## Lifting-body test glider

**Who and why**
- A research team planning a lifting-body reentry craft of 5.7 m span needs flight data at one-third scale.
- It needs an uncrewed, unpowered glider that is dropped from a transport aircraft, steered by radio and recovered from the sea.

**Volume and cost**
- 2 a year.
- Aim: EUR 120,000 each, without radios and parachutes. Tooling: EUR 15,000 in all.

**Size and mass**
- Span 1.9 m. On the pallet at most 4.2 m long and 1.0 m high.
- At most 350 kg ready to drop.

**Flight**
- Stable in pitch; glides at 70 m/s, with sideslip up to 10 degrees.
- Pitch and roll control. Each control surface: 150 N m about its hinge, 35 degrees of travel, 15 degrees a second.
- Air data taken at least 0.5 m ahead of the nose, in undisturbed air.

**Recovery**
- Parachute opening load 5 g; at most 9 m/s at the water.
- Release must still work after the loss of any one electrical supply.
- Floats even when flooded.

**Must fit**
- Two 16 mm ball-lock pins on the pallet, 610 mm apart across the glider.
- 28 V supply on the pallet.
- Lifting by crane.
- The range's command receiver, 150 x 220 x 90 mm and 3.2 kg. Crews must reach it without disturbing the packed parachute.

**Environment**
- -15 to 40 °C, outdoors, salt water. It flies again after a sea landing.

**Maker**
- A sheet, plate and machining shop that also forms plastic sheet.
- It does no resin laminating. Its router takes pieces up to 2.0 x 1.5 m.

The designer's answer:

## What the flight asks of the structure

At 70 m/s the dynamic pressure is 0.5 x 1.225 x 70² = 3.0 kPa. That is modest. The hard cases come at the end: the canopy pulls 310 kg x 5 x 9.81 = 15.2 kN, and then the glider hits the sea. I plan for 310 kg, which leaves 40 kg below the limit.

## A body that is stable and fits the hold

I choose a blunt delta, which widens at about 16 degrees a side at the front and 11 at the rear, with a flat belly and a humped back. The hump gives room for the parachute in the middle of the hull.

One tall fin is the simple choice for yaw. Each tip fin has about 0.37 m², so a single fin replacing both, with a 0.9 m mean chord, would stand 0.8 m above a deck that is already 0.35 to 0.45 m high. That breaks the 1.0 m limit. Two leaning tip fins and a low centre fin keep the height near 0.85 m.

The tail is heavy with fins, flaps and drives. Three steel rings on the nose frame (21.5 kg) and three plates on the battery frame (15 kg) bring the centre of gravity to about y 1493, measured aft from the nose. Without them it would lie (21.5 x 1222 + 15 x 885) / 273.5 = 145 mm further aft, inside the band of y 1565 to 1640 where I estimate the neutral point. The ballast is dead weight, but it buys the stability.

## A smooth skin without laminating

A glass laminate would suit this shape, but the shop does not laminate. Double-curved aluminium needs press tools or long hand work, and machined metal moulds do not fit the tooling budget. I form ASA sheet over simple plugs.

The hull is 2.7 m long, so it splits at y 1700 to fit the router. It also splits along its widest line, so that each half lifts off its plug. With the nose cap that makes five shells, 10 mm thick. The front ones are 1.4 x 1.2 m, and the longest piece, the base plate, is 1.9 x 0.74 m. The wall takes a 6 mm hatch and its squeezed gasket flush. Glass strips back the seams.

Inside stand seven 12 mm aluminium frames, laser-cut without tooling. Two 60 x 40 x 6 mm channels join the five between the nose frame and the hinge frame, and end at the hinge frame.

ASA shrinks about four times as much as aluminium. From main frame to battery frame, cooling by 35 K gives 1056 mm x 72 x 10⁻⁶ x 35 = 2.7 mm of difference. Rigid joints would load the skin with that. The frames therefore sit in elastic beads at least 3 mm thick, and the battery, front and floor frames slide 3 mm each way on shoulder screws. The price is that a fore-and-aft pull from the pallet reaches the beams through the skin until the slots close; what the beads carry up to that point must be calculated, from restraint loads asked of the buyer.

The service hatches in the back follow the hump's double curve, so they are sintered in PA12 and need no plugs.

## Steering with two flaps

Two flaps on the rear deck give pitch together and roll by their difference. A motor on the hinge line would be the shortest drive, but the flap's nose is 39 mm thick and the motor 42 mm. The drive therefore lies ahead of the hinge frame and pushes an 80 mm lever.

- **Travel:** 40 degrees needs 2 x 80 x sin 20° = 55 mm of stroke.
- **Force needed:** at either end of travel the lever arm is 80 x cos 20° = 75 mm, so 150 N m needs 2.0 kN.
- **Speed:** 4,200 rpm through a 10:1 gearbox, 1:1 spur gears and a 4 mm lead gives 28 mm/s, or 20 degrees a second at mid travel, the slowest point.
- **Force given:** 100 W / 0.028 m/s x 0.67 efficiency = 2.4 kN, or 180 N m at the ends.

A matched pair of angular contact bearings takes thrust both ways. A brake holds the flap without current. Short peaks of 200 N m put 2.7 kN on the drive; four M6 screws tie it to its frame, 0.7 kN apiece. Three spherical bearings carry each flap on one ground rod, so small errors between brackets do not bind it.

The tube that guides the rod passes through the hinge frame, sealed by a rubber boot. The bay behind floods and drains freely; the frame keeps that water out of the hull.

## Getting the parachute out

Two grooved posts hold the lid, each locked by a pin that a solenoid draws back 6 mm. Springs of about 125 N under the posts throw the lid clear, and its lanyard releases the drogue. A pyrotechnic latch would be lighter, but it could not be tried on the ground and used again.

Each solenoid has two windings, one on each battery. I estimate 160 N of pull needed at worst, against 161 to 166 N given on a hot day. That is thin, so both batteries fly fully charged. It is still too little for the only way to the parachute: before the build, the solenoids must be changed for ones that give about twice the need, 2 x 160 = 320 N, hot and from either winding alone. They will be larger and draw more current, so their room, leads and fuses have to be worked out again, and so has the arming switch, which already carries 2 x 8 = 16 A of its 20 A.

## Nose first into the sea

Hung from both eyes, the glider would slap down on its flat belly. The riser holds the rear eye alone, so the boom and then the round nose enter first. The boom may bend; one M16 nut inside the hull holds it, so it can be changed. The canopy is 12 m across: √(2 x 3040 / (1.225 x 0.75 x 113)) = 7.7 m/s.

The pull runs mostly aft, 14.3 kN of it. A 45 x 100 mm aluminium beam spreads it to two ties and on to the channels. Carried across its full 368 mm, the beam sees 1.32 kN m / 27,300 mm³ = 48 MPa. The eye stands 120 mm above the middle of the tie bolts. If the ties alone resist that tilt, the upper M12 bolt carries 17.4 kN and bears on its 6 mm tie with 242 MPa. Six 5 mm rivets hold the foot of each tie. They rely on the main frame, to which the beam is also bolted, to keep the tie from turning.

Seals can fail, so closed-cell foam fills the hull's sides, keel and tail.

## Receiver and air data

The command receiver rides on a tray on its own belly hatch. Two quarter-turn latches free it, and it slides down 150 mm on two rods with its cables connected. On a fixed shelf it would have to be worked on overhead, inside the opening.

The five-hole probe stands 675 mm ahead of the nose on a 20 mm stainless tube. The static holes lie 160 mm behind the tube's front end, so with the probe only 605 mm ahead they would sit at 0.435 m, 65 mm short of the brief. The longer tube still bears its load: 5 g straight across it gives 1.65 kg x 49 m/s² x 0.47 m = 38 N m at its seat, or 38,000 / 645 = 59 MPa, and the steel yields at about 200 MPa. The air at 10 degrees of sideslip adds less than 2 N. Motors, screws, bearings, batteries, radios and parachutes are bought.

## Cables

Most power runs in the port channel and most signals in the starboard one. Nothing electrical crosses the parachute's way out. Glands carry the flap sensors' leads into the wet bay.

## Assembly and service

Five frames and the channels go together first, then the flap drives, then the hinge frame with both flaps. Shelves, electronics and foam follow while the skeleton is open. The upper shells are bonded on, then the nose frame goes in with its ballast and boom. The fins are bolted from below, and the lower shells, nose cap and base plate close the hull. Batteries come out through a belly hatch; four hatches in the back reach drives, boxes and solenoids.

## Check against the brief

The model does not yet have the changes this text calls for: it still has the weaker solenoids with their present room, leads, fuses and arming switch, a timer whose electronics run from the recovery battery alone, and only one release to a post.

- **Span 1.9 m:** met, 2 x 950 mm over the fin tips.
- **Length 4.2 m, height 1.0 m:** met, about 3.77 m and 0.85 m.
- **Mass 350 kg:** 310 kg planned; to be weighed.
- **Stable in pitch:** to be tested; the neutral point is an estimate.
- **70 m/s, 10 degrees of sideslip:** to be tested. The fin brackets are the weak point, at about 156 MPa in the rear ones.
- **150 N m:** 180 N m calculated at the ends of travel; to be tested on the bench.
- **35 degrees:** met, 40. The flaps only rise from the deck, so with neutral at 10 degrees there is little downward travel. Whether it gives enough pitch and roll control is open until the flaps' moments are calculated.
- **15 degrees a second:** 20 calculated, a little over a tenth less with a cold battery; to be tested.
- **Air data 0.5 m ahead:** met. The five-hole tip stands 0.675 m ahead of the nose, and the static holes 0.675 - 0.010 - 0.160 = 0.505 m. Whether the air there is undisturbed needs a flow calculation of the hull.
- **5 g opening:** the eye is rated for 2 t against 1.55 t; the main frame's share of the tilt still needs its own sum, and then the path behind the eye a proof pull.
- **9 m/s:** 7.7 calculated; to be tested.
- **Release on one supply:** missed. The solenoids' pull is too thin; once the stronger ones are in, the release is to be tested hot. Without the recovery battery the timer is dead, and only the radio can call for the release. Its recovery lead runs to the timer's housing, so this must be tried with the timer unpowered. No glider may fly until the main battery also feeds the timer's electronics, so that either supply alone keeps them running. That feed must pass through the arming switch, so that the safety pin still makes the release dead, and each feed needs its own fuse and diode, so that a short in one supply cannot pull down the other. Its lead from the fuse box and its pole in the switch have to be worked out together with the new solenoids' supply. Both pins must draw; one jammed pin keeps the lid shut. That hazard stays open: each post needs a second way to let go.
- **Floats flooded:** to be tested. I estimate 328 kg of displacement against 300 kg without parachutes.
- **Pallet pins, 28 V, crane, receiver:** met. The 16 mm sockets sit 2 x 305 = 610 mm apart. The pull-away socket carries 20 A, against 2 x 7.4 + 4 = 18.8 A even at both motors' peak. Each eye takes 2 t, against 350 kg in all; the front one's frame passes on its 85 kg through four M5 screws, 0.2 kN apiece. The receiver comes down 150 mm, 51 mm clear of the belly, and the parachute stays packed. The pallet feeds the glider but cannot charge its battery.
- **-15 to 40 °C, salt water:** to be tested. Mainly plastics, stainless steel and painted or anodised aluminium meet the sea. Flying again after a sea landing isn't shown: the water's blow on the nose at 7.7 m/s has to be worked out.
- **Cost and tooling:** not costed. Formed sheet over plugs, laser-cut plate and bought motors, screws and bearings serve both aims.

design.py (build123d, millimetres) builds the pieces and their assembly, and ends with product, the parts list, where each made piece names the folder of its shop programs. Its other words: bodies: what moves as one, the first standing still; joins: how the copies of a body hold; joints: a tree, each at 0 in the pose drawn; flexible: thin and springy; stops: copies that meet at the end of a range; loops: pins that close a linkage; couples: gears, screws, belts and cables; springs: their two ends; cables: drawn only; order: each copy with the way it comes from, and how far; show: about six seconds of the product at work; stands: false if it is held, hung or bolted down; mounted: what a wall, door or bench holds; bends: pressed aside as the other moves; yearly: how many are made in a year; spec: the ratings, loads, sizes and flows of such a product; drives: what moves each axis; balances: it walks, flies, swims or balances; tolerances: datums, sizes and fits that matter, by piece. Part 1 of 4:

FILE: design.py
"""X to port, y aft from the tip of the nose, z up from the belly."""

import math
from bisect import bisect
from functools import cache

from build123d import *


# ---- hull
LENGTH, SPAN, HEIGHT = 3100, 1900, 850
NOSE_JOINT, MID_JOINT = 300, 1700
WALL = 10
BOND, BUTT = 0.15, 0.19  # toughened methacrylate adhesive under the skins and between their edges
BEAD = 3  # the least elastic adhesive between a frame and the skin: it takes the scatter of forming, and the skin's shrinking in the cold
STRIP_T, STRIP_HALF = 1.5, 25  # strips of glass laminate locate and back the butt joints of the shells
SEAM_STRIPS = dict(front=(NOSE_JOINT + STRIP_HALF + 1, MID_JOINT - STRIP_HALF - 1), rear=(MID_JOINT + STRIP_HALF + 1, 2030), tail=(2322, 2620))
NOSE_Z, NOSE_DOME = 245, 170
SEAM_Z, SEAM_RISE = 180, 0.13  # upper and lower shells meet here; the seam climbs aft of the mid joint
BASE_SWEEP, BASE_T, BASE_FILLET = 37, 4, 28
HULL = [  # y, half width, belly, width of the chine, lean of the side, top, width of the shoulder, crown
    (0, 134, 110, 120, 2, 368, 118, 18),
    (150, 163, 83, 140, 2, 390, 140, 22),
    (300, 200, 64, 150, 2, 422, 166, 32),
    (500, 252, 50, 158, 2, 460, 210, 46),
    (620, 286, 44, 161, 2, 479, 238, 52),
    (900, 365, 30, 165, 2, 510, 300, 60),
    (1300, 482, 10, 168, 2, 520, 380, 70),
    (1400, 511, 5, 169, 2, 518, 386, 73),
    (1500, 540, 1, 170, 2, 513, 385, 76),
    (1700, 593, 0, 169, 4, 501, 360, 84),
    (1850, 623, 6, 160, 9, 489, 300, 88),
    (2000, 652, 35, 146, 10, 473, 225, 78),
    (2150, 681, 85, 126, 10, 453, 160, 46),
    (2380, 726, 165, 96, 10, 416, 104, 0),
    (2660, 780, 262, 54, 10, 362, 62, 0),
    (2800, 807, 282, 48, 10, 335, 36, 0)]
BELLY_Z, BELLY_FALL = 75, 0.05  # the plane of the flat front belly

# ---- fins
FIN_WALL, FIN_LEAN, FIN_TAPER, TIP_RIB, CORE_FRONT = 3, 15, 0.038, 6, 70
FIN_ROOT_GAP = 0.8  # a fillet of adhesive fills it and seals the hull round each spar; it is not drawn
FIN = {  # half thickness and chord at the tip, length of the nose, angle from the tip to the trailing and the leading edge, spar, root bolts
    "tip": dict(half=19, chord=700, nose=70, rear=39, front=13, spar=12, bolt=10),
    "centre": dict(half=12, chord=670, nose=32, rear=43, front=16, spar=10, bolt=8)}
CENTRE_FIN_TOP, FIN_LOW = 815, -450
ROOT_Z = {"tip": (215, 258), "centre": (280, 280)}  # height of the brackets on the drive frame and the hinge frame
BRACKET_T, BRACKET_R, BRACKET_LEG, BRACKET_LENGTH, BRACKET_BOLT, BRACKET_PITCH = 6, 10, 70, 110, 45, 60
NOTCH_END_Z, NOTCH_SIDES = 360, (-9, 14)  # a tip spar's way through the deck meets the hinge frame at this height, so far inboard and outboard of the spar's middle
DISC_AT, DISC_D, DISC_SCREWS = (-562, -197), 200, 88  # the disc aerial in each tip fin
WIRE_FOOT, WIRE_TOP = (-371, -222), (-381, 0)  # the wire aerial on the port fin

# ---- frames, beams and shelves
FRAME_T = 12
FRAME_Y = dict(nose=301, battery=638, front=960, floor=1465, main=1694, drive=2038, hinge=2308)
FRAME_AFT = {name: y + FRAME_T for name, y in FRAME_Y.items()}
FRAME_WINDOWS = dict(  # x, z, width, height, corner; mirrored
    nose=[],
    battery=[(0, 390, 130, 60, 28), (0, 115, 200, 50, 24), (150, 290, 50, 50, 24)],
    front=[(0, 330, 130, 110, 30), (170, 320, 100, 110, 30), (0, 125, 240, 90, 30), (295, 180, 60, 90, 28)],
    floor=[(0, 105, 240, 90, 30), (375, 175, 150, 60, 28)],
    main=[(0, 295, 250, 140, 30), (290, 315, 220, 110, 30), (0, 105, 240, 90, 30), (390, 135, 200, 110, 30)],
    drive=[(175, 300, 130, 110, 30), (440, 270, 110, 150, 30), (0, 135, 240, 70, 30), (370, 130, 170, 50, 24)],
    hinge=[])
BEAM_X, BEAM_Z, BEAM_W, BEAM_H, BEAM_T = 190, 190, 40, 60, 6
CLEAT, CLEAT_LENGTH, CLEAT_RIVET, RIVET_PITCH, RIVET_HOLE = 40, 50, 25, 24, 5.1
CLEAT_SIDE = dict(battery=1, front=1, floor=-1, main=1, drive=-1, hinge=-1)  # 1: on the frame's aft face
SLIDING, CLEAT_SLIDE, SHOULDER_D = ("battery", "front", "floor"), 3, 7  # these frames go with the skin, and slide so far each way along the beams
BEAM_Y, LIMBER_D = (FRAME_AFT["battery"] + CLEAT_SLIDE + 1, FRAME_Y["hinge"]), 28
SHELF_Z, SHELF_T, SHELF_SCREW_X = BEAM_Z + BEAM_H / 2, 8, 212
SHELF_TOP = SHELF_Z + SHELF_T
SHELF_Y = dict(battery=(660, 950), receiver=(985, 1400), equipment=(1716, 2028))
CLAMP_Y = (850, 1050, 1200, 1350, 1520, 1640, 1850)
FITTING, FITTING_BOSS, FITTING_BOLT, FITTING_DROP = (80, 40, 50), (36, 24), 27, 49  # for the pallet
EYE_FITTING, EYE_BOSS, EYE_THREAD, EYE_CENTRE, EYE_DROP, LATCH_BOLT_X = (100, 45, 50), (44, 24), (20, 30), 41, 57, 38
EYE_RING = (52, 66, 20, 16)  # width, height and corner of its middle line, and its thickness
RISER_BEAM, RISER_BOSS, TIE_T, TIE_BOLT_DROP, TIE_TAP = (2 * (BEAM_X - 6), EYE_FITTING[1], 100), 29, 6, (48, 110), 28  # carries the rear eye; two ties lead its pull into the floor beams
TIE_FOOT, TIE_RIVET_Y, TIE_NOTCH, TIE_HOLE = (1062, 1140), (1076, 1100, 1124), (1045, 1320), 12.2
NOSE_WEIGHT, NOSE_WEIGHTS, WEIGHT_BOLT = (260, 95, 20), 3, 110
BALLAST, BALLAST_PLATES, BALLAST_Z, BALLAST_STUD, STUD_LENGTH = (200, 160, 20), 3, 250, 70, 130
FOAM = {
    "front": ("front", 275, 1410, 110, 300), "middle": ("floor", 275, 1685, 110, 300), "rear": ("main", 275, 2030, 115, 300), "upper": ("main", 275, 2030, 301, 400),
    "shoulder": ("front", 200, 1640, 300 + BOND, 400), "front keel": ("floor", 2, 1685, 30, 109), "rear keel": ("main", 2, 2030, 62, 114)}
TAIL_FOAM_X, TAIL_FOAM_W, TAIL_FOAM_END = (95, 530), 170, 2630

# ---- boom
BOOM_OUT, BOOM_D, BOOM_BORE, PROBE = 675, 20, 12, 10
PROBE_HOLES = [(0, 0), (3.5, 0), (0, 3.5), (-3.5, 0), (0, -3.5)]
SOCKET_WAY, SOCKET_DEPTH, SOCKET_D, SOCKET_FLANGE, SOCKET_SPIGOT, SOCKET_SCREWS, PLUG_BODY = 20.5, 150, 40, (90, 12), 36, 33, 25
BOOM_SEAT, STATIC_HOLES, KEYWAY, KEY_Z = (13, 14), (1.5, 160), (4.05, 12, 8.05), 7  # reamed ends of the tube; diameter and distance from its front; width, length and floor
DOWEL = (4, 12)

# ---- belly
PALLET_X, PALLET_SOCKET = 305, (60, 25)
PORT_AT, PORT_D, PORT_WELL, PORT_WELLS = (232, 1314), 125, 42, 29
DRAIN_AT, STUB_AT, FLOOD_D, BILGE_AT, BILGE_D = (1495, 1.3), (322, 2285), 12, (-28, 1057), 8
OUTLET_Y, OUTLET_D, OUTLET_BODY, OUTLET_PORTS = 1437, 16, (36, 20), (-11, 0, 11)  # the parachute bay drains here
HATCH = dict(battery=(802, 230, 260), receiver=(1192, 280, 400))  # y, width, length; flush with the belly
HATCH_T, HATCH_GAP, GASKET_T, RING_T, RING_LEDGE, RING_LAP, SEALED_NUT = 6, 1, 6, 6, 18, 18, (9, 14, 2)
LATCH_X, LATCH_TURN, RECEIVER, TRAY_T, TRAY_W, TRAY_HALF, TRAY_LIP = 104, 90, (150, 220, 90), 3, 150, 130, 40
GUIDE_Y, GUIDE_D, RECEIVER_DROP = 152, 12, 150

# ---- service hatches in the back
TOP_HATCH = {  # middle, width and length, screws across and along, ledge
    "Nose": ((0, 672), (290, 446), (3, 4), 28),  # ballast, boom nut, air data unit, battery plugs, fuses, timer, radios and the front solenoid
    "Equipment": ((0, 1838), (550, 214), (5, 3), 22),  # boards and the rear solenoid
    "Port drive": ((295, 2179), (250, 210), (3, 3), 22), "Starboard drive": ((-295, 2179), (250, 210), (3, 3), 22)}
TOP_CORNER, TOP_SCREW = 20, 11

# ---- parachute
LID_W, LID_LENGTH, LID_T, LID_GAP, LID_THROW = 400, 624, 8, 3, 120
SEAL_LIP, POST_HOLE, POST_GASKET = (12, 2.6), 22, (52, 8)
TUB_W, TUB_LENGTH, TUB_T, TUB_Z, TUB_DRAFT, TUB_FLANGE = 340, 480, 5, 250, 4, (470, 670)
POST_REACH, POST_D, POST_PLAY, POST_LENGTH, POST_GROOVE, POST_DROP, LID_SPRING = 65, 20, 2, 72, (8, 11), 58, (18, 2, 48, 110)
RISER_X, RISER_NOTCH, LANYARD_Y, TUB_DRAIN_Y, SOLENOID = 45, (28, 12), 1445, 1500, (50, 80)
MAIN_PACK, DROGUE_PACK, DROGUE_Y = (296, 430, 190), (250, 150, 62), 1210
LATCH_BRACKET, LATCH_TAP = (44, 34, 37, 76), 26  # width, foot, above and below the bolts
LATCH_HOLE = 10.2  # the latch's bolts fit closely, and so keep the solenoid in line with the release pin's bore
RELEASE_D, RELEASE_BORE, RELEASE_TIP, RELEASE_GLAND, PLUNGER_PULL = 8, 8.2, 4.5, (11.5, 2.6), 6  # the tip stands so far from the post's axis
RELEASE_REACH, PLUNGER_END, NIPPLE = POST_REACH + EYE_FITTING[1] + FRAME_T, 8, (8, 5, 18)
RELEASE_LENGTH = RELEASE_REACH - RELEASE_TIP - PLUNGER_END

# ---- flaps
HINGE_Y, HINGE_Z, FLAP_SET, FLAP_UP = 2434, 386, 5, 40  # closed, the chord falls by FLAP_SET
FLAP_CHORD, FLAP_NOSE, FLAP_WEDGE, FLAP_SKIN, FLAP_GAP = 295, 19.5, 3, 1.5, 3
FLAP_IN, FLAP_OUT, FLAP_CORNER, LEVER_X = 45, 585, 650, 310
FORK_W, FORK_GAP, LEVER_W, LEVER_GAP, FORK_ROOT, FORK_BACK, FORK_SCREW = 44, 28, 34, 14.2, 18, 36, 8.5
PIN_D, LEVER, FLAP_SPAR, EDGE_STRIP, FLAP_RIB = 10, 80, (20, 30), (15, 5), 4
HINGE_T, HINGE_BEARING, HINGE_FOOT, HINGE_SCREW_Z, HINGE_TAP, POT_ARM = 12, 22, (354, 400), (364, 390), 15, 24
HINGE_X = (FLAP_IN + FORK_W / 2 + 6, LEVER_X, FLAP_OUT - FORK_W / 2)
FLOOR_Z, FLOOR_T, FLOOR_W, FLOOR_END, STOP_Y, STOP_GAP, WELL = 330, 2, 1320, 2701, 2670, 2, (216, 2520)  # a hand reaches the rod's pin through the well
BAY_RIB, BAY_RIB_X, BAY_RIB_SCREW_DROP, FLOOR_SCREW_Y = (360, 70, 20), (190, 430), (12, 58), (2360, 2490, 2620)  # length, depth at the root and at the tip
FORK_DOWEL_X, HINGE_ROD_D = 12, 9.97

# ---- flap actuator, measured along it from the eye on the frame
ANCHOR = 28
COVER_Z, HOUSING_Z, FLANGE_Z, BORE_END, TUBE_END, ROD_END = 30, 74, 108, 212, 262, 298
CASE_HALF, GEAR_MODULE, GEAR_TEETH, GEAR_W, GEAR_HUB, GEAR_STEP, GEAR_ROOM = 38, 1, 56, 6, 9, 3, 25
GEAR_CENTRES = GEAR_MODULE * GEAR_TEETH
BEARING_Z, BEARING, THRUST_RING, MOTOR_Z, MOTOR = 79, (10, 30, 9), 3, 84, (42, 140)
TUBE_D, TUBE_BORE, TUBE_FLANGE, TUBE_SPIGOT, ROD_D, PISTON, NUT_LENGTH, OVERRUN, LEAD = 44, 36, (68, 8), 8, 20, 20, 34, 0.5, 4
TUBE_SCREWS = [(x, y) for x in (-20, 20) for y in (-20, 20)]
MOTOR_SCREWS = [(x, GEAR_CENTRES + y) for x in (-12.5, 12.5) for y in (-12.5, 12.5)]
COVER_SCREWS = [(x, y) for x in (-30, 30) for y in (-30, GEAR_CENTRES / 2, GEAR_CENTRES + 30)]
CLEVIS_SCREWS = [(x, y) for x in (-28, 28) for y in (-12, 12)]
ROD_BORES = ((20, 12), (19, 15), (13, 75))  # thread, its core hole, and room for the screw
NUT_Z = FLANGE_Z - TUBE_SPIGOT + OVERRUN
PISTON_Z = NUT_Z + NUT_LENGTH
SWITCH_Z, SPIGOT_SEAT, BEARING_SHOULDER, MOTOR_PILOT = (132, 187), TUBE_SPIGOT + THRUST_RING + 0.5, 24, 28
THRUST_COLLAR = (TUBE_BORE - 0.5, 27, TUBE_SPIGOT)  # outside, bore and length; the ball nut runs into it
FLANGE_GAP, MAGNET, EYE_SPACER = 0.4, (5, 5, 14), (26, 16.2, 1.5)  # magnet: diameter, length, radius at which it sits
BOOT_HOLE, BOOT_FLANGE, BOOT_SQUEEZE, BOOT_NECK, BOOT_RING, BOOT_RING_BORE = 58, (76, 3), 0.5, (48, 11, 19), (84, 6), 66  # neck: diameter, from, to
BOOT_SCREWS = [(x, y) for x in (-33, 33) for y in (-33, 33)]
ROD_CROSS = 29.5
STROKE = 2 * LEVER * math.sin(math.radians(FLAP_UP / 2))
ANCHOR_Y, ROD_Y, ROD_Z = FRAME_AFT["drive"] + ANCHOR, HINGE_Y - STROKE / 2, HINGE_Z - LEVER * math.cos(math.radians(FLAP_UP / 2))

# ---- electrics
BOX, BOX_WALL, BOX_FLOOR, BOX_EAR, BOX_LID, BOX_SOCKET_Z = (124, 164, 50), 10, 4, (14, 6), 8, 30
BOX_X, BOX_Y, MOUNT_H = 150, 1872, 15
BOX_FEET = [(x, y) for x in (-45, 45) for y in (-89, 89)]
BOX_SCREWS = [(x, y) for x in (-56, 56) for y in (-76, 0, 76)]
BOARD, BOARD_Z, BOARD_T, BOARD_PLUG = (98, 138), 10, 1.6, 55
BOARD_SCREWS = [(x, y) for x in (-43, 43) for y in (-63, 63)]
BATTERY_W, BATTERY_H, STRAP_T, STRAP_W, STRAP_SCREW, STRAP_DEPTH, PAD = 150, 162, 2, 30, 86, 167.5, (136, 8)
BATTERY = dict(main=(767, 150), recovery=(880, 60))  # y, length
STRAP_Y = (722, 812, 868)
BATTERY_PLUG, BATTERY_PLUG_D, BATTERY_PLUG_LENGTH = dict(main=(-12, 805), recovery=(-12, 897)), 20, 42  # they stand up through the shelf
SWITCH_PLACE, SWITCH_D, SWITCH_LENGTH = dict(main=(215, 780), recovery=(215, 860)), 20, 45  # master and arming switch, in the port shoulder
UNIT = dict(fuses=(120, 110, 70), timer=(100, 90, 60), transmitter=(120, 110, 50), beacon=(100, 90, 50), sensors=(180, 120, 90), air=(90, 70, 45))
PLUG_D, PLUG_LENGTH, PLUG_Z = 30, 22, 25
GLAND_AT, WATER_SWITCH_Z, WATER_PROBE = (115, 375), 190, 24  # the probe stands over the flood hole
VENT_AT, VENT_D = (200, 375), 25  # the hull breathes into the tail bay

PITCH = {3: 0.5, 4: 0.7, 5: 0.8, 6: 1, 8: 1.25, 10: 1.5, 12: 1.75, 16: 2, 20: 2.5}
CLEAR = {3: 3.4, 4: 4.5, 5: 5.5, 6: 6.6, 8: 9, 10: 11, 12: 13, 16: 17}
ON = (Align.CENTER, Align.CENTER, Align.MIN)
UNDER = (Align.CENTER, Align.CENTER, Align.MAX)
LEAD_IN = 0.5
HANDS = (1, -1)  # port, starboard
X, Y, Z = Vector(1, 0, 0), Vector(0, 1, 0), Vector(0, 0, 1)


# ================================================================ tools of the drawing board

def sin(degrees):
    return math.sin(math.radians(degrees))


def cos(degrees):
    return math.cos(math.radians(degrees))


def facing(point, normal):
    return Plane(Vector(point), z_dir=normal).location


def outline(points):
    return Face(Wire.make_polygon([Vector(p) for p in points]))


def profile(points):
    """A section of (radius, z) points, to revolve about Z."""
    return outline([(r, 0, z) for r, z in points])


def curves(runs):
    return [Edge.make_spline(run, parameters=list(range(len(run)))) if len(run) > 2 else Edge.make_line(*run) for run in runs]


def rounded(points, radius):
    with BuildSketch() as sketch:
        add(outline(points))
        fillet(sketch.vertices(), radius)
    return sketch.sketch


def round_the_edge(size, counts, inset):
    """Places evenly spaced along the sides of a rounded rectangle; those at the corners stand a little further in."""
    xs, ys = ([(length - 2 * inset) * (k / (count - 1) - 0.5) for k in range(count)] for length, count in zip(size, counts))
    ends = lambda x, y: (x in (xs[0], xs[-1])) + (y in (ys[0], ys[-1]))
    return [tuple(v - math.copysign(3, v) * (ends(x, y) - 1) for v in (x, y)) for x in xs for y in ys if ends(x, y)]


def panel(centre, width, length, radius):
    with BuildSketch() as sketch:
        with Locations(centre):
            RectangleRounded(width, length, radius)
    return sketch.sketch


def folded(points, thickness, radius):
    """The section of a sheet whose middle runs through the points, with an inside radius at each bend."""
    with BuildSketch() as sketch:
        with BuildLine():
            FilletPolyline(*points, radius=radius + thickness / 2)
        trace(line_width=thickness)
    return sketch.sketch


def holes(places, d, depth=100, lead=0, point=False):
    """Cuts holes down from the places in the part that is being built, with a lead-in chamfer or the drill's point."""
    with Locations(*places):
        Cylinder(d / 2, depth, align=UNDER, mode=Mode.SUBTRACT)
        if lead:
            Cone(d / 2 - lead, d / 2 + lead, 2 * lead, align=UNDER, mode=Mode.SUBTRACT)
        if point:
            with Locations((0, 0, -depth)):
                Cone(0, d / 2, 0.3 * d, align=UNDER, mode=Mode.SUBTRACT)


def tapped(places, d, depth):
    """Cuts blind threads with their deeper core holes."""
    holes(places, d, depth)
    holes(places, round(d - PITCH[d], 1), depth + 2 * PITCH[d], point=True)


def sunk(places, d, depth):
    """Cuts holes for ISO 10642 countersunk screws."""
    with Locations(*[at * Pos(0, 0, 1) for at in places]):
        Cone(1, 1.12 * d + 1, 1.12 * d, align=UNDER, mode=Mode.SUBTRACT)
    holes(places, CLEAR[d], depth)


def halve(test, inside, outside):
    """The value at which test turns false, between one that passes and one that fails."""
    for _ in range(24):
        middle = (inside + outside) / 2
        inside, outside = (middle, outside) if test(middle) else (inside, middle)
    return inside


# ================================================================ the lines of the hull

UP = Vector(0, sin(BASE_SWEEP), cos(BASE_SWEEP))
AFT = Vector(0, UP.Z, -UP.Y)
BASE = Plane(Vector(0, LENGTH, HEIGHT) - AFT * BASE_T, x_dir=-X, z_dir=AFT)  # the inner face of the base plate
SEAM = Plane((0, MID_JOINT, SEAM_Z), x_dir=X, z_dir=(0, -SEAM_RISE, 1))  # between the rear shells
ON_SEAM = SEAM.location.inverse()
BELLY = Plane((0, 0, BELLY_Z), x_dir=X, z_dir=(0, BELLY_FALL, 1))


def seam(y):
    return SEAM_Z + SEAM_RISE * max(y - MID_JOINT, 0) + (NOSE_Z - SEAM_Z) * max(1 - y / NOSE_JOINT, 0) ** 3


@cache
def row(y):
    """The hull's sizes at y, on curves through the rows that never overshoot them."""
    k = min(max(bisect([r[0] for r in HULL], y) - 1, 0), len(HULL) - 2)
    rate = lambda i: [(b - a) / (HULL[i + 1][0] - HULL[i][0]) for a, b in zip(HULL[i], HULL[i + 1])]
    slope = lambda i: [2 * p * q / (p + q) if p * q > 0 else 0 for p, q in zip(rate(max(i - 1, 0)), rate(min(i, len(HULL) - 2)))]
    h = HULL[k + 1][0] - HULL[k][0]
    t = (y - HULL[k][0]) / h
    return [(1 + 2 * t) * (1 - t) ** 2 * a + t * (1 - t) ** 2 * h * p + t * t * (3 - 2 * t) * b + t * t * (t - 1) * h * q
            for a, b, p, q in zip(HULL[k], HULL[k + 1], slope(k), slope(k + 1))][1:]


def outside(y, u, side):
    """A point on the upper (1) or lower (-1) skin: u runs from 0 on the centre line to 1 where the rounding begins and 2 at the seam."""
    w, belly, chine, lean, top, shoulder, crown = row(y)
    mid = seam(y)
    width, rise, crown, lean = (shoulder, top - mid - crown, crown, 2) if side > 0 else (chine, belly - mid, 0, lean)
    stop = math.atan2(width, abs(rise) * math.tan(math.radians(lean)))
    t = stop * max(u - 1, 0)
    x = (w - width) * min(u, 1) + width * math.sin(t) / math.sin(stop)
    z = mid + rise * (math.cos(t) - math.cos(stop)) / (1 - math.cos(stop)) + crown * (1 - (x / w) ** 2)
    dome = math.sqrt(1 - (1 - y / NOSE_DOME) ** 2) if y < NOSE_DOME else 1
    return Vector(x * dome, y, NOSE_Z + (z - NOSE_Z) * dome)


def normal(y, u, side):
    p = outside(y, u, side)
    return (outside(y, u + 1e-4, side) - p).cross(outside(y + 1e-3, u, side) - p).normalized() * side


def skin(y, u, side, depth=0, plate=0):
    """The point at station y that lies depth under the skin; with plate, the square edge of a plate so thick stays that deep."""
    at, point = y, outside(y, u, side)
    for _ in range(4 if depth else 0):
        way = normal(at, u, side)
        point = outside(at, u, side) - way * (depth + plate / 2 * abs(way.Y))
        at = max(at + y - point.Y, 0.01)
    return Vector(point.X, y, point.Z)


def on_skin(x, y, side):
    """The place on the skin over or under (x, y), with its z pointing out."""
    u = halve(lambda u: outside(y, u, side).X < abs(x), 0, 2)
    point, way = outside(y, u, side), normal(y, u, side)
    return facing((x, y, point.Z), (math.copysign(way.X, x), way.Y, way.Z))


def top(y):
    return outside(y, 0, 1).Z


def half_width(y, z, depth):
    side = 1 if z > seam(y) else -1
    return skin(y, halve(lambda u: (skin(y, u, side, depth).Z - z) * side > 0, 0, 2), side, depth).X


def arch(y, side, depth=0, gap=0, plate=0):
    """Half a section from seam to seam as three runs of points: starboard rounding, middle, port rounding."""
    turn = [skin(y, 1 + k / 10, side, depth, plate) for k in range(11)]
    rim = seam(y) + side * gap if y > NOSE_DOME else (turn[-1].Z + skin(y, 2, -side, depth).Z) / 2
    way = turn[-1] - skin(y, 1.99, side, depth, plate)
    turn[-1] += way * ((rim - turn[-1].Z) / way.Z)
    middle = [skin(y, k / 3, side, depth, plate) for k in range(3)] + turn[:1]
    flip = lambda points: [Vector(-p.X, p.Y, p.Z) for p in points[::-1]]
    return flip(turn), flip(middle[1:]) + middle, turn


def ring(y, depth=0, plate=0):
    """The whole section at y."""
    upper, lower = arch(y, 1, depth, 0, plate), arch(y, -1, depth, 0, plate)
    for run, end in ((0, 0), (2, -1)):
        upper[run][end] = lower[run][end] = min(upper[run][end], lower[run][end], key=lambda p: abs(p.X))
    return Face(Wire(curves(upper) + curves(lower)))


def stations(first, last, step=50):
    count = round(abs(last - first) / step)
    return [first + (last - first) * k / count for k in range(count + 1)]


@cache
def shell(side, first, last, depth=0, wall=WALL):
    """A length of the upper or lower skin."""
    sections = []
    for y in stations(first, last):
        out, inner = arch(y, side, depth, BUTT / 2), arch(y, side, depth + wall, BUTT / 2)
        sections.append(Face(Wire(curves([*out, (out[2][-1], inner[2][-1]), *inner, (inner[0][0], out[0][0])]))))
    with BuildPart() as part:
        loft(sections)
    return part.part


@cache
def hump(first, last, depth):
    """All that lies more than depth under the upper skin, down to the seam."""
    arches = [arch(y, 1, depth) for y in stations(first, last)]
    with BuildPart() as part:
        loft([Face(Wire(curves([*a, (a[2][-1], a[0][0])]))) for a in arches])
    return part.part


def nose_body(depth, end):
    first = depth + 0.8
    with BuildPart() as part:
        loft([ring(first + (end - first) * (k / 24) ** 2, depth) for k in range(25)])
    return part.part


# ================================================================ the lines of the fins

def fin_plane(hand):
    """A fin's middle plane: origin at the rear of its tip, x aft along the tip, y up. hand: 1 port, -1 starboard, 0 centre."""
    size = FIN["tip" if hand else "centre"]
    edge = UP * cos(FIN_LEAN * hand) + X * sin(FIN_LEAN * hand)
    corner = Vector(hand * (SPAN / 2 - size["half"] * cos(FIN_LEAN)), LENGTH, HEIGHT)
    corner -= UP * (0 if hand else (HEIGHT - CENTRE_FIN_TOP) / UP.Z)
    return Plane(corner, x_dir=edge * cos(size["rear"]) + AFT * sin(size["rear"]), z_dir=AFT.cross(edge))


FIN_PLANE = {"tip": fin_plane(1), "centre": fin_plane(0)}


def fin_point(kind, along, into, z=0):
    """A point of the fin, along its leading edge from the front of the tip, and square to that edge into the fin."""
    angle = FIN[kind]["front"]
    return Vector(along * cos(angle) + into * sin(angle) - FIN[kind]["chord"], along * sin(angle) - into * cos(angle), z)


def fin_half(kind, y):
    return FIN[kind]["half"] - FIN_TAPER * y


def fin_height(kind, along, into, depth=0):
    """How far the flank stands off the middle plane, depth under the skin."""
    nose = min(max(into - depth, 0) / (FIN[kind]["nose"] - depth), 1)
    return (fin_half(kind, fin_point(kind, along, into).Y) - depth) * math.sqrt(1 - (1 - nose) ** 2)


def leading(kind, into, y):
    """The point at height y on the line that runs so far behind the leading edge."""
    angle = FIN[kind]["front"]
    return fin_point(kind, (y + into * cos(angle)) / sin(angle), into)


def aerofoil(kind, y, depth, start=BUTT / 2):
    """Half a section at height y, depth under the skin: the points of the elliptic nose, then the end of the flank."""
    nose, half = FIN[kind]["nose"], fin_half(kind, y)
    points = [Vector(depth, start)]
    for t in (90 * (k / 10) ** 1.3 for k in range(1, 11)):
        points.append(Vector(nose * (1 - cos(t)), half * sin(t)) + Vector(half * cos(t), -nose * sin(t)).normalized() * depth)
    return [leading(kind, p.X, y) + Z * p.Y for p in points] + [Vector(trailing(kind, y, -30).X, y, half - depth)]


def trailing(kind, y, inset=0):
    """The point at height y that lies inset ahead of the base plate."""
    angle = FIN[kind]["rear"]
    return Vector(y * cos(angle) / sin(angle) - (BASE_T + inset) / sin(angle), y)


def clear_of_hull(point, gap):
    x, y = abs(point.X) - gap / 2, min(point.Y, HULL[-1][0])
    if point.Z < seam(y) + gap:
        return False
    u = halve(lambda u: outside(y, u, 1).X < x, 0, 2)
    return u > 1.999 or (point.Z - outside(y, u, 1).Z) * normal(y, u, 1).Z > gap


@cache
def fin_root(kind, face):
    """The line on which a fin's skin meets the hull, from the leading edge to beyond the trailing edge."""
    line = []
    for into in (0, 2, 6, 12, 20, 32, 48, *range(70, 560, 20)):
        flanks = lambda along: (fin_point(kind, along, into, face * fin_height(kind, along, into, depth)) for depth in (0, FIN_WALL))
        along = halve(lambda s: all(clear_of_hull(FIN_PLANE[kind].from_local_coords(p), FIN_ROOT_GAP) for p in flanks(s)), 600, -1200)
        line.append(fin_point(kind, along, into))
        if line[-1].X > trailing(kind, line[-1].Y).X + 5:
            break
    return line


def fin_at(kind, y, z):
    """Where the fin's middle plane passes (y, z), in the fin's own coordinates."""
    plane = FIN_PLANE[kind]
    x = plane.origin.X - (plane.z_dir.Y * (y - plane.origin.Y) + plane.z_dir.Z * (z - plane.origin.Z)) / plane.z_dir.X
    point = plane.to_local_coords(Vector(x, y, z))
    return Vector(point.X, point.Y)


def bracket_angle(hand, rear):
    return 90 + math.degrees(math.asin(fin_plane(hand).z_dir.Y * hand)) * (1 if rear else -1)


def bracket_place(hand, rear):
    """The heel of a fin bracket: x runs along the frame, y away from it."""
    kind, plane = "tip" if hand else "centre", fin_plane(hand)
    way = plane.z_dir * (-hand or 1)
    y, z = FRAME_Y["hinge"] if rear else FRAME_AFT["drive"], ROOT_Z[kind][rear]
    heel = plane.from_local_coords(fin_at(kind, y, z)) + X * (FIN[kind]["spar"] / 2 / way.X)
    along = Vector(way.X, 0, way.Z).normalized()
    return Plane(heel, x_dir=along, z_dir=along.cross(-Y if rear else Y)).location


def bracket_bolts(angle, leg):
    """The seats of the bolts in the leg on the frame (0) or on the spar (1)."""
    way, out = (Vector(cos(angle), sin(angle)), Vector(sin(angle), -cos(angle))) if leg else (X, Y)
    return [facing(way * BRACKET_BOLT + out * BRACKET_T + Z * (end * BRACKET_PITCH / 2), out) for end in (-1, 1)]


def root_bolts(hands, rears, leg):
    return [bracket_place(hand, rear) * seat for hand in hands for rear in rears for seat in bracket_bolts(bracket_angle(hand, rear), leg)]


def disc_screws(hand):
    """The heads of the six screws on a tip fin's inner face."""
    return [flank(*DISC_AT, -hand) * Pos(DISC_SCREWS * sin(60 * k), DISC_SCREWS * cos(60 * k), 0) for k in range(6)]


def flank(x, y, face):
    return Plane((x, y, face * fin_half("tip", y)), x_dir=X, z_dir=(0, FIN_TAPER, face)).location


# ================================================================ where things sit

def frame_face(name, side):
    return FRAME_AFT[name] if side > 0 else FRAME_Y[name]


def on_belly(x, y, up=0):
    return BELLY.location * Pos(x, y * math.hypot(1, BELLY_FALL), up)


FRAME_AT = {name: Plane.XZ.offset(-y).location for name, y in FRAME_AFT.items()}
CLEATS = [(name, side, hand) for name, side in CLEAT_SIDE.items() for hand in HANDS]
CLEAT_AT = [Plane((hand * BEAM_X, frame_face(name, side), BEAM_Z), x_dir=X * -hand, z_dir=Z * (-hand * side)).location for name, side, hand in CLEATS]
SLIDING_CLEATS = 2 * len(SLIDING)
RIVET_Z = (BEAM_Z - RIVET_PITCH / 2, BEAM_Z + RIVET_PITCH / 2)
CLEAT_SEATS = [facing((hand * (BEAM_X - BEAM_T), frame_face(name, side) + side * CLEAT_RIVET, z), X * -hand) for name, side, hand in CLEATS for z in RIVET_Z]
SHOULDER_SCREWS = [at * Pos(0, 0, 0.1) for at in CLEAT_SEATS[:2 * SLIDING_CLEATS]]
TIE_RIVETS = [facing((hand * (BEAM_X - TIE_T), y, z), X * -hand) for hand in HANDS for y in TIE_RIVET_Y for z in RIVET_Z]
BEAM_RIVETS = CLEAT_SEATS[2 * SLIDING_CLEATS:] + TIE_RIVETS
FRAME_RIVETS = [facing((hand * (BEAM_X - CLEAT_RIVET), frame_face(name, side) + side * BEAM_T, z), Y * side) for name, side, hand in CLEATS for z in RIVET_Z]
SHELF_SCREWS = {name: [(hand * SHELF_SCREW_X, y) for hand in HANDS for y in (first + 15, last - 15)] for name, (first, last) in SHELF_Y.items()}

POST_Y = (FRAME_AFT["front"] + POST_REACH, FRAME_Y["main"] - EYE_FITTING[1] - POST_REACH)
LID_Y = sum(POST_Y) / 2
LATCH_Z = [round(top(y)) - POST_DROP for y in POST_Y]
LATCH_AT = [Location((0, y, z), (0, 0, turn)) for y, z, turn in zip(POST_Y, LATCH_Z, (0, 180))]
PALLET_Y = FRAME_Y["floor"] - FITTING[1] / 2
PALLET_Z = round(outside(PALLET_Y, 0, -1).Z, 1)
FITTING_AT = [Location((hand * PALLET_X, PALLET_Y, PALLET_Z + PALLET_SOCKET[1]), (0, 180, 0)) for hand in HANDS]
EYE_AT = [Location((0, FRAME_Y[name] - EYE_FITTING[1] / 2, z + EYE_DROP)) for name, z in zip(("front", "main"), LATCH_Z)]
TIE_AT = [Plane((hand * (BEAM_X - TIE_T / 2), 0, 0), x_dir=Y, z_dir=X).location for hand in HANDS]
TIE_BOLTS = [EYE_AT[1] * facing((hand * BEAM_X, 0, -drop), X * hand) for hand in HANDS for drop in TIE_BOLT_DROP]
NIPPLE_AT = [*[at * facing((0, 0, -LATCH_BRACKET[3]), -Z) for at in LATCH_AT], facing((0, TUB_DRAIN_Y, TUB_Z), -Z)]
LATCH_BOLTS = [at * facing((hand * LATCH_BOLT_X, -RELEASE_REACH, 0), -Y) for at in LATCH_AT for hand in HANDS]
FLOOR_BOLTS = [at * facing((hand * FITTING_BOLT, -FITTING[1] / 2, -FITTING_DROP), -Y) for at in FITTING_AT for hand in HANDS]

UNIT_AT = dict(fuses=Location((110, 735, SHELF_TOP)), timer=Location((110, 875, SHELF_TOP)),
               transmitter=Location((-110, 735, SHELF_TOP)), beacon=Location((-110, 875, SHELF_TOP)),
               sensors=Location((0, HATCH["receiver"][0], SHELF_Z), (180, 0, 0)), air=Location((0, FRAME_AFT["nose"], 335), (-90, 0, 0)))
UNIT_FEET = {name: [(x * (l / 2 - 12), y * (w / 2 + 7)) for x in (-1, 1) for y in (-1, 1)] for name, (l, w, _) in UNIT.items()}
UNIT_SCREWS = {name: [at * Pos(x, y, BOX_EAR[1]) for x, y in UNIT_FEET[name]] for name, at in UNIT_AT.items()}
BOX_AT = [Location((0, BOX_Y, SHELF_TOP + MOUNT_H)), *[Location((hand * BOX_X, BOX_Y, SHELF_TOP)) for hand in HANDS]]  # control, port and starboard servo
BOX_FOOT_SCREWS = [at * Pos(x, y, BOX_EAR[1]) for at in BOX_AT for x, y in BOX_FEET]
STRAP_SCREWS = [facing((hand * STRAP_SCREW, y, SHELF_Z - STRAP_T), -Z) for y in STRAP_Y for hand in HANDS]
SOCKET_AT = Location((0, FRAME_Y["nose"], NOSE_Z), (90, 0, 0))  # z points forward
BOOM_SCREWS = [SOCKET_AT * Pos(SOCKET_SCREWS * cos(a), SOCKET_SCREWS * sin(a), SOCKET_FLANGE[1]) for a in range(45, 360, 90)]
BOOM_KEY = facing((0, SOCKET_D / 2, SOCKET_FLANGE[1] + KEY_Z), Y)
WEIGHT_BOLTS = [SOCKET_AT * Pos(WEIGHT_BOLT * cos(a), WEIGHT_BOLT * sin(a), NOSE_WEIGHTS * NOSE_WEIGHT[2]) for a in range(30, 360, 120)]
WEIGHT_NUTS = [at * facing((0, 0, -NOSE_WEIGHTS * NOSE_WEIGHT[2] - FRAME_T), -Z) for at in WEIGHT_BOLTS]
BOOM_END = FRAME_Y["nose"] - SOCKET_FLANGE[1]
BALLAST_AT = [FRAME_AT["battery"] * Pos(0, BALLAST_Z, FRAME_T + k * BALLAST[2]) for k in range(BALLAST_PLATES)]
STUD_AT = [BALLAST_AT[-1] * Pos(hand * BALLAST_STUD, 0, BALLAST[2]) for hand in HANDS]

HATCH_AT = {name: on_belly(0, y) for name, (y, _, _) in HATCH.items()}
RING_Z = WALL + BOND
NUT_REACH = RING_Z + RING_T - HATCH_T + 0.2
HATCH_SCREWS = round_the_edge(HATCH["battery"][1:], (4, 5), RING_LEDGE / 2)
TOP_PLANE = {name: SEAM if y > MID_JOINT else Plane.XY for name, ((_, y), *_) in TOP_HATCH.items()}  # each is cut square to the seam of its shell
TOP_SCREWS = {name: [on_skin(x + dx, y + dy, 1) for dx, dy in round_the_edge(size, counts, TOP_SCREW)] for name, ((x, y), size, counts, _) in TOP_HATCH.items()}
LANYARD = on_skin(0, LANYARD_Y, 1)
TRAY_SCREWS = [(x, y) for x in (-55, 55) for y in (-90, 90)]
LATCH_EARS = (-18, 18)
CARRIER_SCREWS = TRAY_SCREWS + [(hand * LATCH_X, y) for hand in HANDS for y in LATCH_EARS]
CAM_LATCH_AT = [HATCH_AT["receiver"] * Location((hand * LATCH_X, 0, 0), (0, 0, 90 - 90 * hand)) for hand in HANDS]
BILGE_PLUG = facing((BILGE_AT[0], BILGE_AT[1] - HATCH["receiver"][0], 0), -Z)
TRAY_AT = Location(HATCH_AT["receiver"].position)
TRAY_TOP, GUIDE_BUSH, GUIDE_WASHER = SHELF_Z - 20, (16, 21, 24, 4), (24, 8.4, 2)  # the flange of the bush lies under the tray and lands on the washer
GUIDE_AT = [Location((0, HATCH["receiver"][0] + end * GUIDE_Y, SHELF_Z)) for end in (-1, 1)]
GUIDE_LENGTH = SHELF_Z - TRAY_TOP + TRAY_T + GUIDE_BUSH[3] + RECEIVER_DROP
GUIDE_CROSS = facing((0, GUIDE_D / 2, -GUIDE_LENGTH / 2), Y)
DRAIN = facing(*[Vector(-v.X, v.Y, v.Z) for v in (outside(*DRAIN_AT, -1), normal(*DRAIN_AT, -1))])
STUB, FLOOD, OUTLET = on_skin(*STUB_AT, -1), on_skin(0, FRAME_AFT["hinge"] + 16, -1), on_skin(0, OUTLET_Y, -1)
SWITCH_AT = {name: on_skin(*place, 1) * Pos(0, 0, 0.3) for name, place in SWITCH_PLACE.items()}

FLAP = Location((0, HINGE_Y, HINGE_Z), (-FLAP_SET, 0, 0))
FLAP_AT = [FLAP, FLAP * Rot(0, 180, 0)]
FLAP_SWEEP = math.degrees(math.atan2(FLAP_CORNER - FLAP_OUT, FLAP_CHORD - FORK_BACK))
FORK_X = (FLAP_IN + FORK_W / 2, LEVER_X, FLAP_OUT - FORK_W / 2)
LEVER_END = Vector(-LEVER * sin(FLAP_UP / 2 - FLAP_SET), -LEVER * cos(FLAP_UP / 2 - FLAP_SET))
CORE_Y = (FORK_BACK + FLAP_SPAR[0] + 1, FLAP_CHORD - EDGE_STRIP[0] - 1)
HINGE_AT = [Plane((hand * x, HINGE_Y, HINGE_Z), x_dir=Y, z_dir=X).location for hand in HANDS for x in HINGE_X]
HINGE_SCREWS = [facing((hand * x, FRAME_Y["hinge"], z), -Y) for hand in HANDS for x in HINGE_X for z in HINGE_SCREW_Z]
POT_AT = [Plane((hand * (HINGE_X[0] - HINGE_T / 2), HINGE_Y, HINGE_Z), x_dir=Y, z_dir=X * -hand).location for hand in HANDS]
POT_HUB = facing((0, 8, 11), Y)
ACTUATOR_AT = [Location((hand * LEVER_X, ANCHOR_Y, ROD_Z), (-90, 0, 0)) for hand in HANDS]  # z points aft, y down
ANCHOR_SCREWS = [at * Pos(x, y, 12 - ANCHOR) for at in ACTUATOR_AT for x, y in CLEVIS_SCREWS]
GEAR_Z = BEARING_Z - GEAR_STEP - GEAR_HUB - GEAR_W
GEAR_AT = [Pos(0, 0, GEAR_Z), Location((0, GEAR_CENTRES, GEAR_Z), (0, 0, 180 / GEAR_TEETH))]  # on the screw and on the motor
PIN_AT = [facing((hand * (LEVER_X + LEVER_W / 2), y, ROD_Z), X * hand) for hand in HANDS for y in (ANCHOR_Y, ROD_Y)]
GLANDS = [facing((hand * GLAND_AT[0], FRAME_Y["hinge"], GLAND_AT[1]), -Y) for hand in HANDS]
WATER_SWITCH = facing((0, FRAME_Y["hinge"], WATER_SWITCH_Z), -Y)
VENTS = [facing((hand * VENT_AT[0], FRAME_AFT["hinge"], VENT_AT[1]), Y) for hand in HANDS]
BOOT_AT = [at * Pos(0, 0, FRAME_AFT["hinge"] - ANCHOR_Y) for at in ACTUATOR_AT]
BOOT_RING_SCREWS = [at * Pos(x, y, BOOT_RING[1]) for at in BOOT_AT for x, y in BOOT_SCREWS]
RIBS_X = [hand * x for hand in HANDS for x in BAY_RIB_X]
BAY_RIB_AT = [Plane((x, FRAME_AFT["hinge"], FLOOR_Z), x_dir=Y, z_dir=X).location for x in RIBS_X]
BAY_RIB_SCREWS = [facing((x, FRAME_Y["hinge"], FLOOR_Z - drop), -Y) for x in RIBS_X for drop in BAY_RIB_SCREW_DROP]
FORK_DOWELS = [facing((x + hand * FORK_DOWEL_X, FORK_BACK, 0), -Y) for x in FORK_X for hand in HANDS]
STOP_TOP = (FLAP * Pos(0, STOP_Y - HINGE_Y, (((STOP_Y - HINGE_Y) * sin(FLAP_WEDGE)) - FLAP_NOSE))).position.Z - STOP_GAP

FIN_AT = [fin_plane(hand).location for hand in (*HANDS, 0)]  # port, starboard, centre
PORT = on_belly(*PORT_AT)
WELL_AT = [PORT * Pos(hand * PORT_WELLS, 0, 12) for hand in HANDS]
SOLENOID_AT = [at * facing((0, -RELEASE_REACH, 0), -Y) for at in LATCH_AT]
BOX_PLUGS = [at * facing((0, end * BOX[1] / 2, BOX_SOCKET_Z), Y * end) for at in BOX_AT for end in (-1, 1)]
RECEIVER_AT = HATCH_AT["receiver"] * Pos(0, 0, HATCH_T + TRAY_T)
DISC_PLACES = [at * flank(*DISC_AT, -hand) * Pos(0, 0, -FIN_WALL) for at, hand in zip(FIN_AT, HANDS)]
RIB_AT = [Plane((FLAP_IN, CORE_Y[0], 0), x_dir=Y, z_dir=X).location,
          Plane((FLAP_OUT + (CORE_Y[0] - FORK_BACK) * sin(FLAP_SWEEP) / cos(FLAP_SWEEP) - FLAP_RIB / cos(FLAP_SWEEP), CORE_Y[0], 0),
                x_dir=(sin(FLAP_SWEEP), cos(FLAP_SWEEP), 0), z_dir=(cos(FLAP_SWEEP), -sin(FLAP_SWEEP), 0)).location]
LEVER_AT = [FLAP * Pos(hand * LEVER_X, 0, 0) for hand in HANDS]
EYES = [Location(), Location((0, 0, ROD_Y - ANCHOR_Y), (180, 0, 0))]  # the actuator's two rod ends
EYE_SIDES = [eye * facing((hand * 5.3, 0, 0), X * hand) for eye in EYES for hand in HANDS]
ROD_HOLE = facing((ROD_D / 2, 0, ROD_END - PISTON_Z - ROD_CROSS), X)

FRAME_HOLES = dict(  # places and diameters; a screw's own size is a thread
    nose=[([SOCKET_AT], SOCKET_SPIGOT), (BOOM_SCREWS, 6), (UNIT_SCREWS["air"], 5), (WEIGHT_BOLTS, CLEAR[12])],
    battery=[(STUD_AT, 12)],
    front=[(LATCH_BOLTS[:2], LATCH_HOLE), (SOLENOID_AT[:1], CLEAR[RELEASE_D])],
    floor=[(FLOOR_BOLTS, 10)],
    main=[(LATCH_BOLTS[2:], LATCH_HOLE), (SOLENOID_AT[1:], 16)],
    drive=[(root_bolts(HANDS, [0], 0), 10), (root_bolts([0], [0], 0), 8), (ANCHOR_SCREWS, 6)],
    hinge=[(root_bolts(HANDS, [1], 0), 10), (root_bolts([0], [1], 0), 8), (HINGE_SCREWS + BAY_RIB_SCREWS, CLEAR[6]), (ACTUATOR_AT, BOOT_HOLE), (BOOT_RING_SCREWS, 4),
           (GLANDS + [WATER_SWITCH], 16), (VENTS, VENT_D)])
SHELF_HOLES = dict(
    battery=[(STRAP_SCREWS + [at for name in ("fuses", "timer", "transmitter", "beacon") for at in UNIT_SCREWS[name]], 5),
             ([Pos(*place) for place in BATTERY_PLUG.values()], BATTERY_PLUG_D + 6)],
    receiver=[(GUIDE_AT, CLEAR[8]), (UNIT_SCREWS["sensors"], 5)], equipment=[(BOX_FOOT_SCREWS, 5)])


# ================================================================ skins

def hatch_opening(name):
    y, width, length = HATCH[name]
    return panel((0, y), width, length, 20)


def lid_opening(play=0):
    return panel((0, LID_Y), LID_W + 2 * (LID_GAP - play), LID_LENGTH + 2 * (LID_GAP - play), 5.5 - play)


def riser_notch():
    """The riser comes out here from under the lid; the tub's flange closes the notch below."""
    return panel((RISER_X, LID_Y + LID_LENGTH / 2 + LID_GAP), RISER_NOTCH[0], 2 * RISER_NOTCH[1], 5.5)


def top_outline(name, by=0):
    """A service hatch's opening in its plane, smaller all round by so much."""
    (x, y), (width, length), _, _ = TOP_HATCH[name]
    first, last = (TOP_PLANE[name].to_local_coords(on_skin(x or width / 4, y + end * length / 2, 1).position).Y for end in (-1, 1))
    return panel((x, round(first + last) / 2), width - 2 * by, round(last - first) - 2 * by, max(TOP_CORNER - by, 6))


def deck_openings():
    """What is cut from the rear deck, square to the seam: the bays of the flaps, the ways of the three spars and the service hatches."""
    seen = lambda x, y, z: Vector(*tuple(SEAM.to_local_coords(Vector(x, y, z)))[:2])
    front, fork, side, deck = HINGE_Y - FLAP_NOSE - 1, HINGE_Y + FORK_BACK, FLAP_OUT + FLAP_GAP, top(HINGE_Y) - WALL
    run = Vector(sin(FLAP_SWEEP), cos(FLAP_SWEEP)) * 300
    bay = [(FLAP_IN - FLAP_GAP, front, deck), (side, front, deck), (side, fork, deck), (side + run.X, fork + run.Y, deck - 30), (FLAP_IN - FLAP_GAP, fork + run.Y, deck - 30)]
    ends = ((FRAME_AFT["drive"] - 6, 260), (FRAME_Y["hinge"] + 6, 400))
    spar = lambda y: FIN_PLANE["tip"].from_local_coords(fin_at("tip", y, 320)).X
    (first, low), last = ends[0], FRAME_Y["hinge"]  # the notch leaves skin all round the hinge frame's bead, which keeps the tail bay's water out of the hull
    notch = [(spar(first) - 22, first, low), *[(spar(last) + x, last, NOTCH_END_Z) for x in NOTCH_SIDES], (row(first)[0] - 4, first, low)]
    slot = [(x * (FIN["centre"]["spar"] / 2 + 3), y, top(y)) for x, (y, _) in zip((1, 1, -1, -1), (*ends, *ends[::-1]))]
    pair = lambda points, radius: [rounded([seen(hand * x, y, z) for x, y, z in points], radius) for hand in HANDS]
    return dict(bays=pair(bay, 4.5), notches=pair(notch, 10.5), slot=pair(slot, 4.5)[:1], hatches=[top_outline(name) for name in TOP_HATCH if name != "Nose"])

def make_nose_cap():
    with BuildPart() as part:
        add(nose_body(0, NOSE_JOINT - BUTT / 2))
        add(nose_body(WALL, NOSE_JOINT + 5), mode=Mode.SUBTRACT)
        holes([facing((0, -5, NOSE_Z), -Y)], BOOM_D + 1, 30)
    return part.part


def make_front_lower_shell():
    with BuildPart() as part:
        add(shell(-1, NOSE_JOINT + BUTT / 2, MID_JOINT - BUTT / 2))
        for name in HATCH:
            extrude(hatch_opening(name), 70, both=True, mode=Mode.SUBTRACT)
        holes([(*PORT_AT, 40)], PORT_D + 1.5)
        holes([(hand * PALLET_X, PALLET_Y, 40) for hand in HANDS], PALLET_SOCKET[0] + 1)
        holes([DRAIN * Pos(0, 0, 5)], 20, 25)
        holes([OUTLET * Pos(0, 0, 5)], OUTLET_D, 25)
    return part.part


def make_front_upper_shell():
    with BuildPart() as part:
        add(shell(1, NOSE_JOINT + BUTT / 2, MID_JOINT - BUTT / 2))
        for opening in (lid_opening(), riser_notch(), top_outline("Nose")):
            extrude(opening, 600, dir=Z, mode=Mode.SUBTRACT)
        holes([at * Pos(0, 0, 10) for at in EYE_AT], EYE_BOSS[0] + 1)
        holes([at * Pos(0, 0, 5) for at in SWITCH_AT.values()], SWITCH_D + 0.5, 25)
    return part.part


def rear_shell(side):
    """Its origin and x-y plane are those of the seam."""
    with BuildPart() as part:
        add(ON_SEAM * shell(side, MID_JOINT + BUTT / 2, 2750))
        split(bisect_by=Plane(ON_SEAM * BASE.offset(-BUTT).location), keep=Keep.BOTTOM)
    return part.part


def make_rear_lower_shell():
    with BuildPart() as part:
        add(rear_shell(-1))
        holes([ON_SEAM * STUB * Pos(0, 0, 5)], 16.5, 25)
        holes([ON_SEAM * FLOOD * Pos(0, 0, 5)], FLOOD_D, 25)  # the tail bay floods and drains here
    return part.part


def make_rear_upper_shell():
    with BuildPart() as part:
        add(rear_shell(1))
        for opening in sum(deck_openings().values(), []):
            extrude(Pos(0, 0, -5) * opening, 400, dir=Z, mode=Mode.SUBTRACT)
    return part.part


def between(first, last, depth):
    """All that lies more than depth under the skin, between two stations."""
    with BuildPart() as part:
        loft([ring(y, depth) for y in stations(first, last, min(last - first, STRIP_HALF))], ruled=True)
    return part.part


def make_joint_strip(y):
    """Runs round the hull inside a cross joint.."""
    with BuildPart() as part:
        add(between(y - STRIP_HALF, y + STRIP_HALF, WALL + BOND))
        add(between(y - 2 * STRIP_HALF, y + 2 * STRIP_HALF, WALL + BOND + STRIP_T), mode=Mode.SUBTRACT)
        if y == MID_JOINT:
            holes([EYE_AT[1]], EYE_BOSS[0] + 2)
            extrude(SEAM.location * top_outline("Equipment", -RING_LAP - 1), 600, dir=SEAM.z_dir, mode=Mode.SUBTRACT)
    return part.part


def make_seam_strip(name, hand):
    """Lies inside the seam between an upper and a lower shell.."""
    sections = []
    for y in stations(*SEAM_STRIPS[name]):
        heights = [seam(y) + STRIP_HALF * k for k in (-1, -0.6, -0.2, 0.2, 0.6, 1)]
        out = [Vector(hand * half_width(y, z, WALL + BOND), y, z) for z in heights]
        inner = [point - X * (hand * STRIP_T) for point in out]
        sections.append(Face(Wire(curves([out, (out[-1], inner[-1]), inner, (inner[0], out[0])]))))
    with BuildPart() as part:
        loft(sections)
    return part.part


@cache
def top_layer(name, depth, thickness, edge):
    """A piece of a service hatch, in the hatch's plane: the cover, or under the skin its gasket or ring.."""
    (_, y), (_, length), _, ledge = TOP_HATCH[name]
    local = TOP_PLANE[name].location.inverse()
    with BuildPart() as part:
        add(local * shell(1, y - length / 2 - 35, y + length / 2 + 35, depth, thickness))
        extrude(top_outline(name, edge), 600, dir=Z, mode=Mode.INTERSECT)
        if depth:
            extrude(top_outline(name, ledge), 600, dir=Z, mode=Mode.SUBTRACT)
            holes([local * at for at in TOP_SCREWS[name]], SEALED_NUT[0] + 0.3, 25)
        else:
            sunk([local * at for at in TOP_SCREWS[name]], 5, 15)
    return part.part


def top_cover(name):
    return top_layer(name, 0, HATCH_T, HATCH_GAP)


def top_ring(name):
    return top_layer(name, RING_Z, RING_T, -RING_LAP)


def make_top_gasket(name):
    return top_layer(name, RING_Z - GASKET_T, GASKET_T, HATCH_GAP)


def make_nose_hatch():
    return top_cover("Nose")


def make_nose_hatch_ring():
    return top_ring("Nose")


def make_equipment_hatch():
    return top_cover("Equipment")


def make_equipment_hatch_ring():
    return top_ring("Equipment")


def make_port_drive_hatch():
    return top_cover("Port drive")


def make_port_drive_hatch_ring():
    return top_ring("Port drive")


def make_starboard_drive_hatch():
    return top_cover("Starboard drive")


def make_starboard_drive_hatch_ring():
    return top_ring("Starboard drive")


def make_base_plate():
    """Closes the hull and the trailing edges of all three fins."""
    def on_base(u, side):
        y = halve(lambda y: BASE.to_local_coords(outside(y, u, side)).Z < 0, 2500, 2790)
        point = BASE.to_local_coords(outside(y, u, side))
        return Vector(-point.X, point.Y)

    def fin_edge(kind, y, face):
        point = BASE.to_local_coords(FIN_PLANE[kind].from_local_coords(trailing(kind, y) + Z * (face * fin_half(kind, y))))
        return Vector(-point.X, point.Y)

    deck = on_base(0, 1).Y
    at_deck = lambda kind, face: fin_edge(kind, halve(lambda y: fin_edge(kind, y, face).Y > deck, 0, -600), face)
    chine = [on_base(1 + k / 10, -1) for k in range(11)]
    roots = [at_deck("tip", -1), at_deck("centre", 1)]
    crest = [chine[-1], fin_edge("tip", 0, 1), fin_edge("tip", 0, -1), *roots, fin_edge("centre", 0, 1)]
    flip = lambda points: [Vector(-p.X, p.Y) for p in points[::-1]]
    run = crest + flip(crest)
    with BuildPart() as part:
        with BuildSketch() as sketch:
            add(Face(Wire(curves([chine, *zip(run, run[1:]), flip(chine), (flip(chine)[-1], chine[0])]))))
            fillet([v for v in sketch.vertices() if abs(v.Y - deck) < 0.1 and abs(v.X) > 100], BASE_FILLET)
            fillet([v for v in sketch.vertices() if abs(v.Y - deck) < 0.1 and abs(v.X) < 100], BASE_FILLET / 3)
            fillet([v for v in sketch.vertices() if v.Y > deck + 300], 4)
        extrude(amount=BASE_T, dir=Z)
    return part.part


# ================================================================ fins

@cache
def fin_skin(kind, face):
    """The skin on the +z (1) or -z (-1) face of the port or the centre fin."""
    noses, flanks = [], []
    for y in (0, FIN_LOW):
        out, inner = ([Vector(p.X, p.Y, face * p.Z) for p in aerofoil(kind, y, depth)] for depth in (0, FIN_WALL))
        noses.append(Face(Wire(curves([out[:-1], (out[-2], inner[-2]), inner[:-1], (inner[0], out[0])]))))
        flanks += out[-2:] if y else out[:-3:-1]
    root = fin_root(kind, face)
    lead = root[0] + Vector(-10, 30)
    with BuildPart() as part:
        loft(noses, ruled=True)
        extrude(outline(flanks), FIN_WALL, dir=Z * -face)
        extrude(outline([lead, *root, (200, root[-1].Y), (200, 10), (lead.X, 10)]), 60, dir=Z, both=True, mode=Mode.INTERSECT)
        split(bisect_by=Plane(trailing(kind, 0, BUTT), z_dir=(sin(FIN[kind]["rear"]), -cos(FIN[kind]["rear"]), 0)), keep=Keep.BOTTOM)
    return part.part


def make_port_fin_outer_skin():
    return fin_skin("tip", 1)


def inner_skin():
    with BuildPart() as part:
        add(fin_skin("tip", -1))
        sunk(disc_screws(1), 4, 8)
    return part.part


def make_port_fin_inner_skin():
    with BuildPart() as part:
        add(inner_skin())
        holes([flank(*WIRE_FOOT, -1) * Pos(0, 0, 1)], 8.2, 8)
    return part.part


def make_starboard_fin_outer_skin():
    return mirror(fin_skin("tip", 1), Plane.XY)


def make_starboard_fin_inner_skin():
    return mirror(inner_skin(), Plane.XY)


def make_centre_fin_port_skin():
    return fin_skin("centre", 1)


def make_centre_fin_starboard_skin():
    return mirror(fin_skin("centre", 1), Plane.XY)


def leading_at(kind, into, station):
    return fin_point(kind, halve(lambda s: FIN_PLANE[kind].from_local_coords(fin_point(kind, s, into)).Y > station, 0, -1200), into)


def above_deck(kind, first, stand):
    """A line just clear of the hull from the trailing edge forward to a station, for what stands stand(y) off the middle plane inboard."""
    clear = lambda p: clear_of_hull(FIN_PLANE[kind].from_local_coords(p - Z * stand(p.Y)), 3)
    edge = trailing(kind, halve(lambda y: clear(trailing(kind, y, 1)), 0, -480), 1)
    return [edge] + [fin_at(kind, y, halve(lambda z: clear(fin_at(kind, y, z)), 700, 200)) for y in stations(2600, first, 110)]
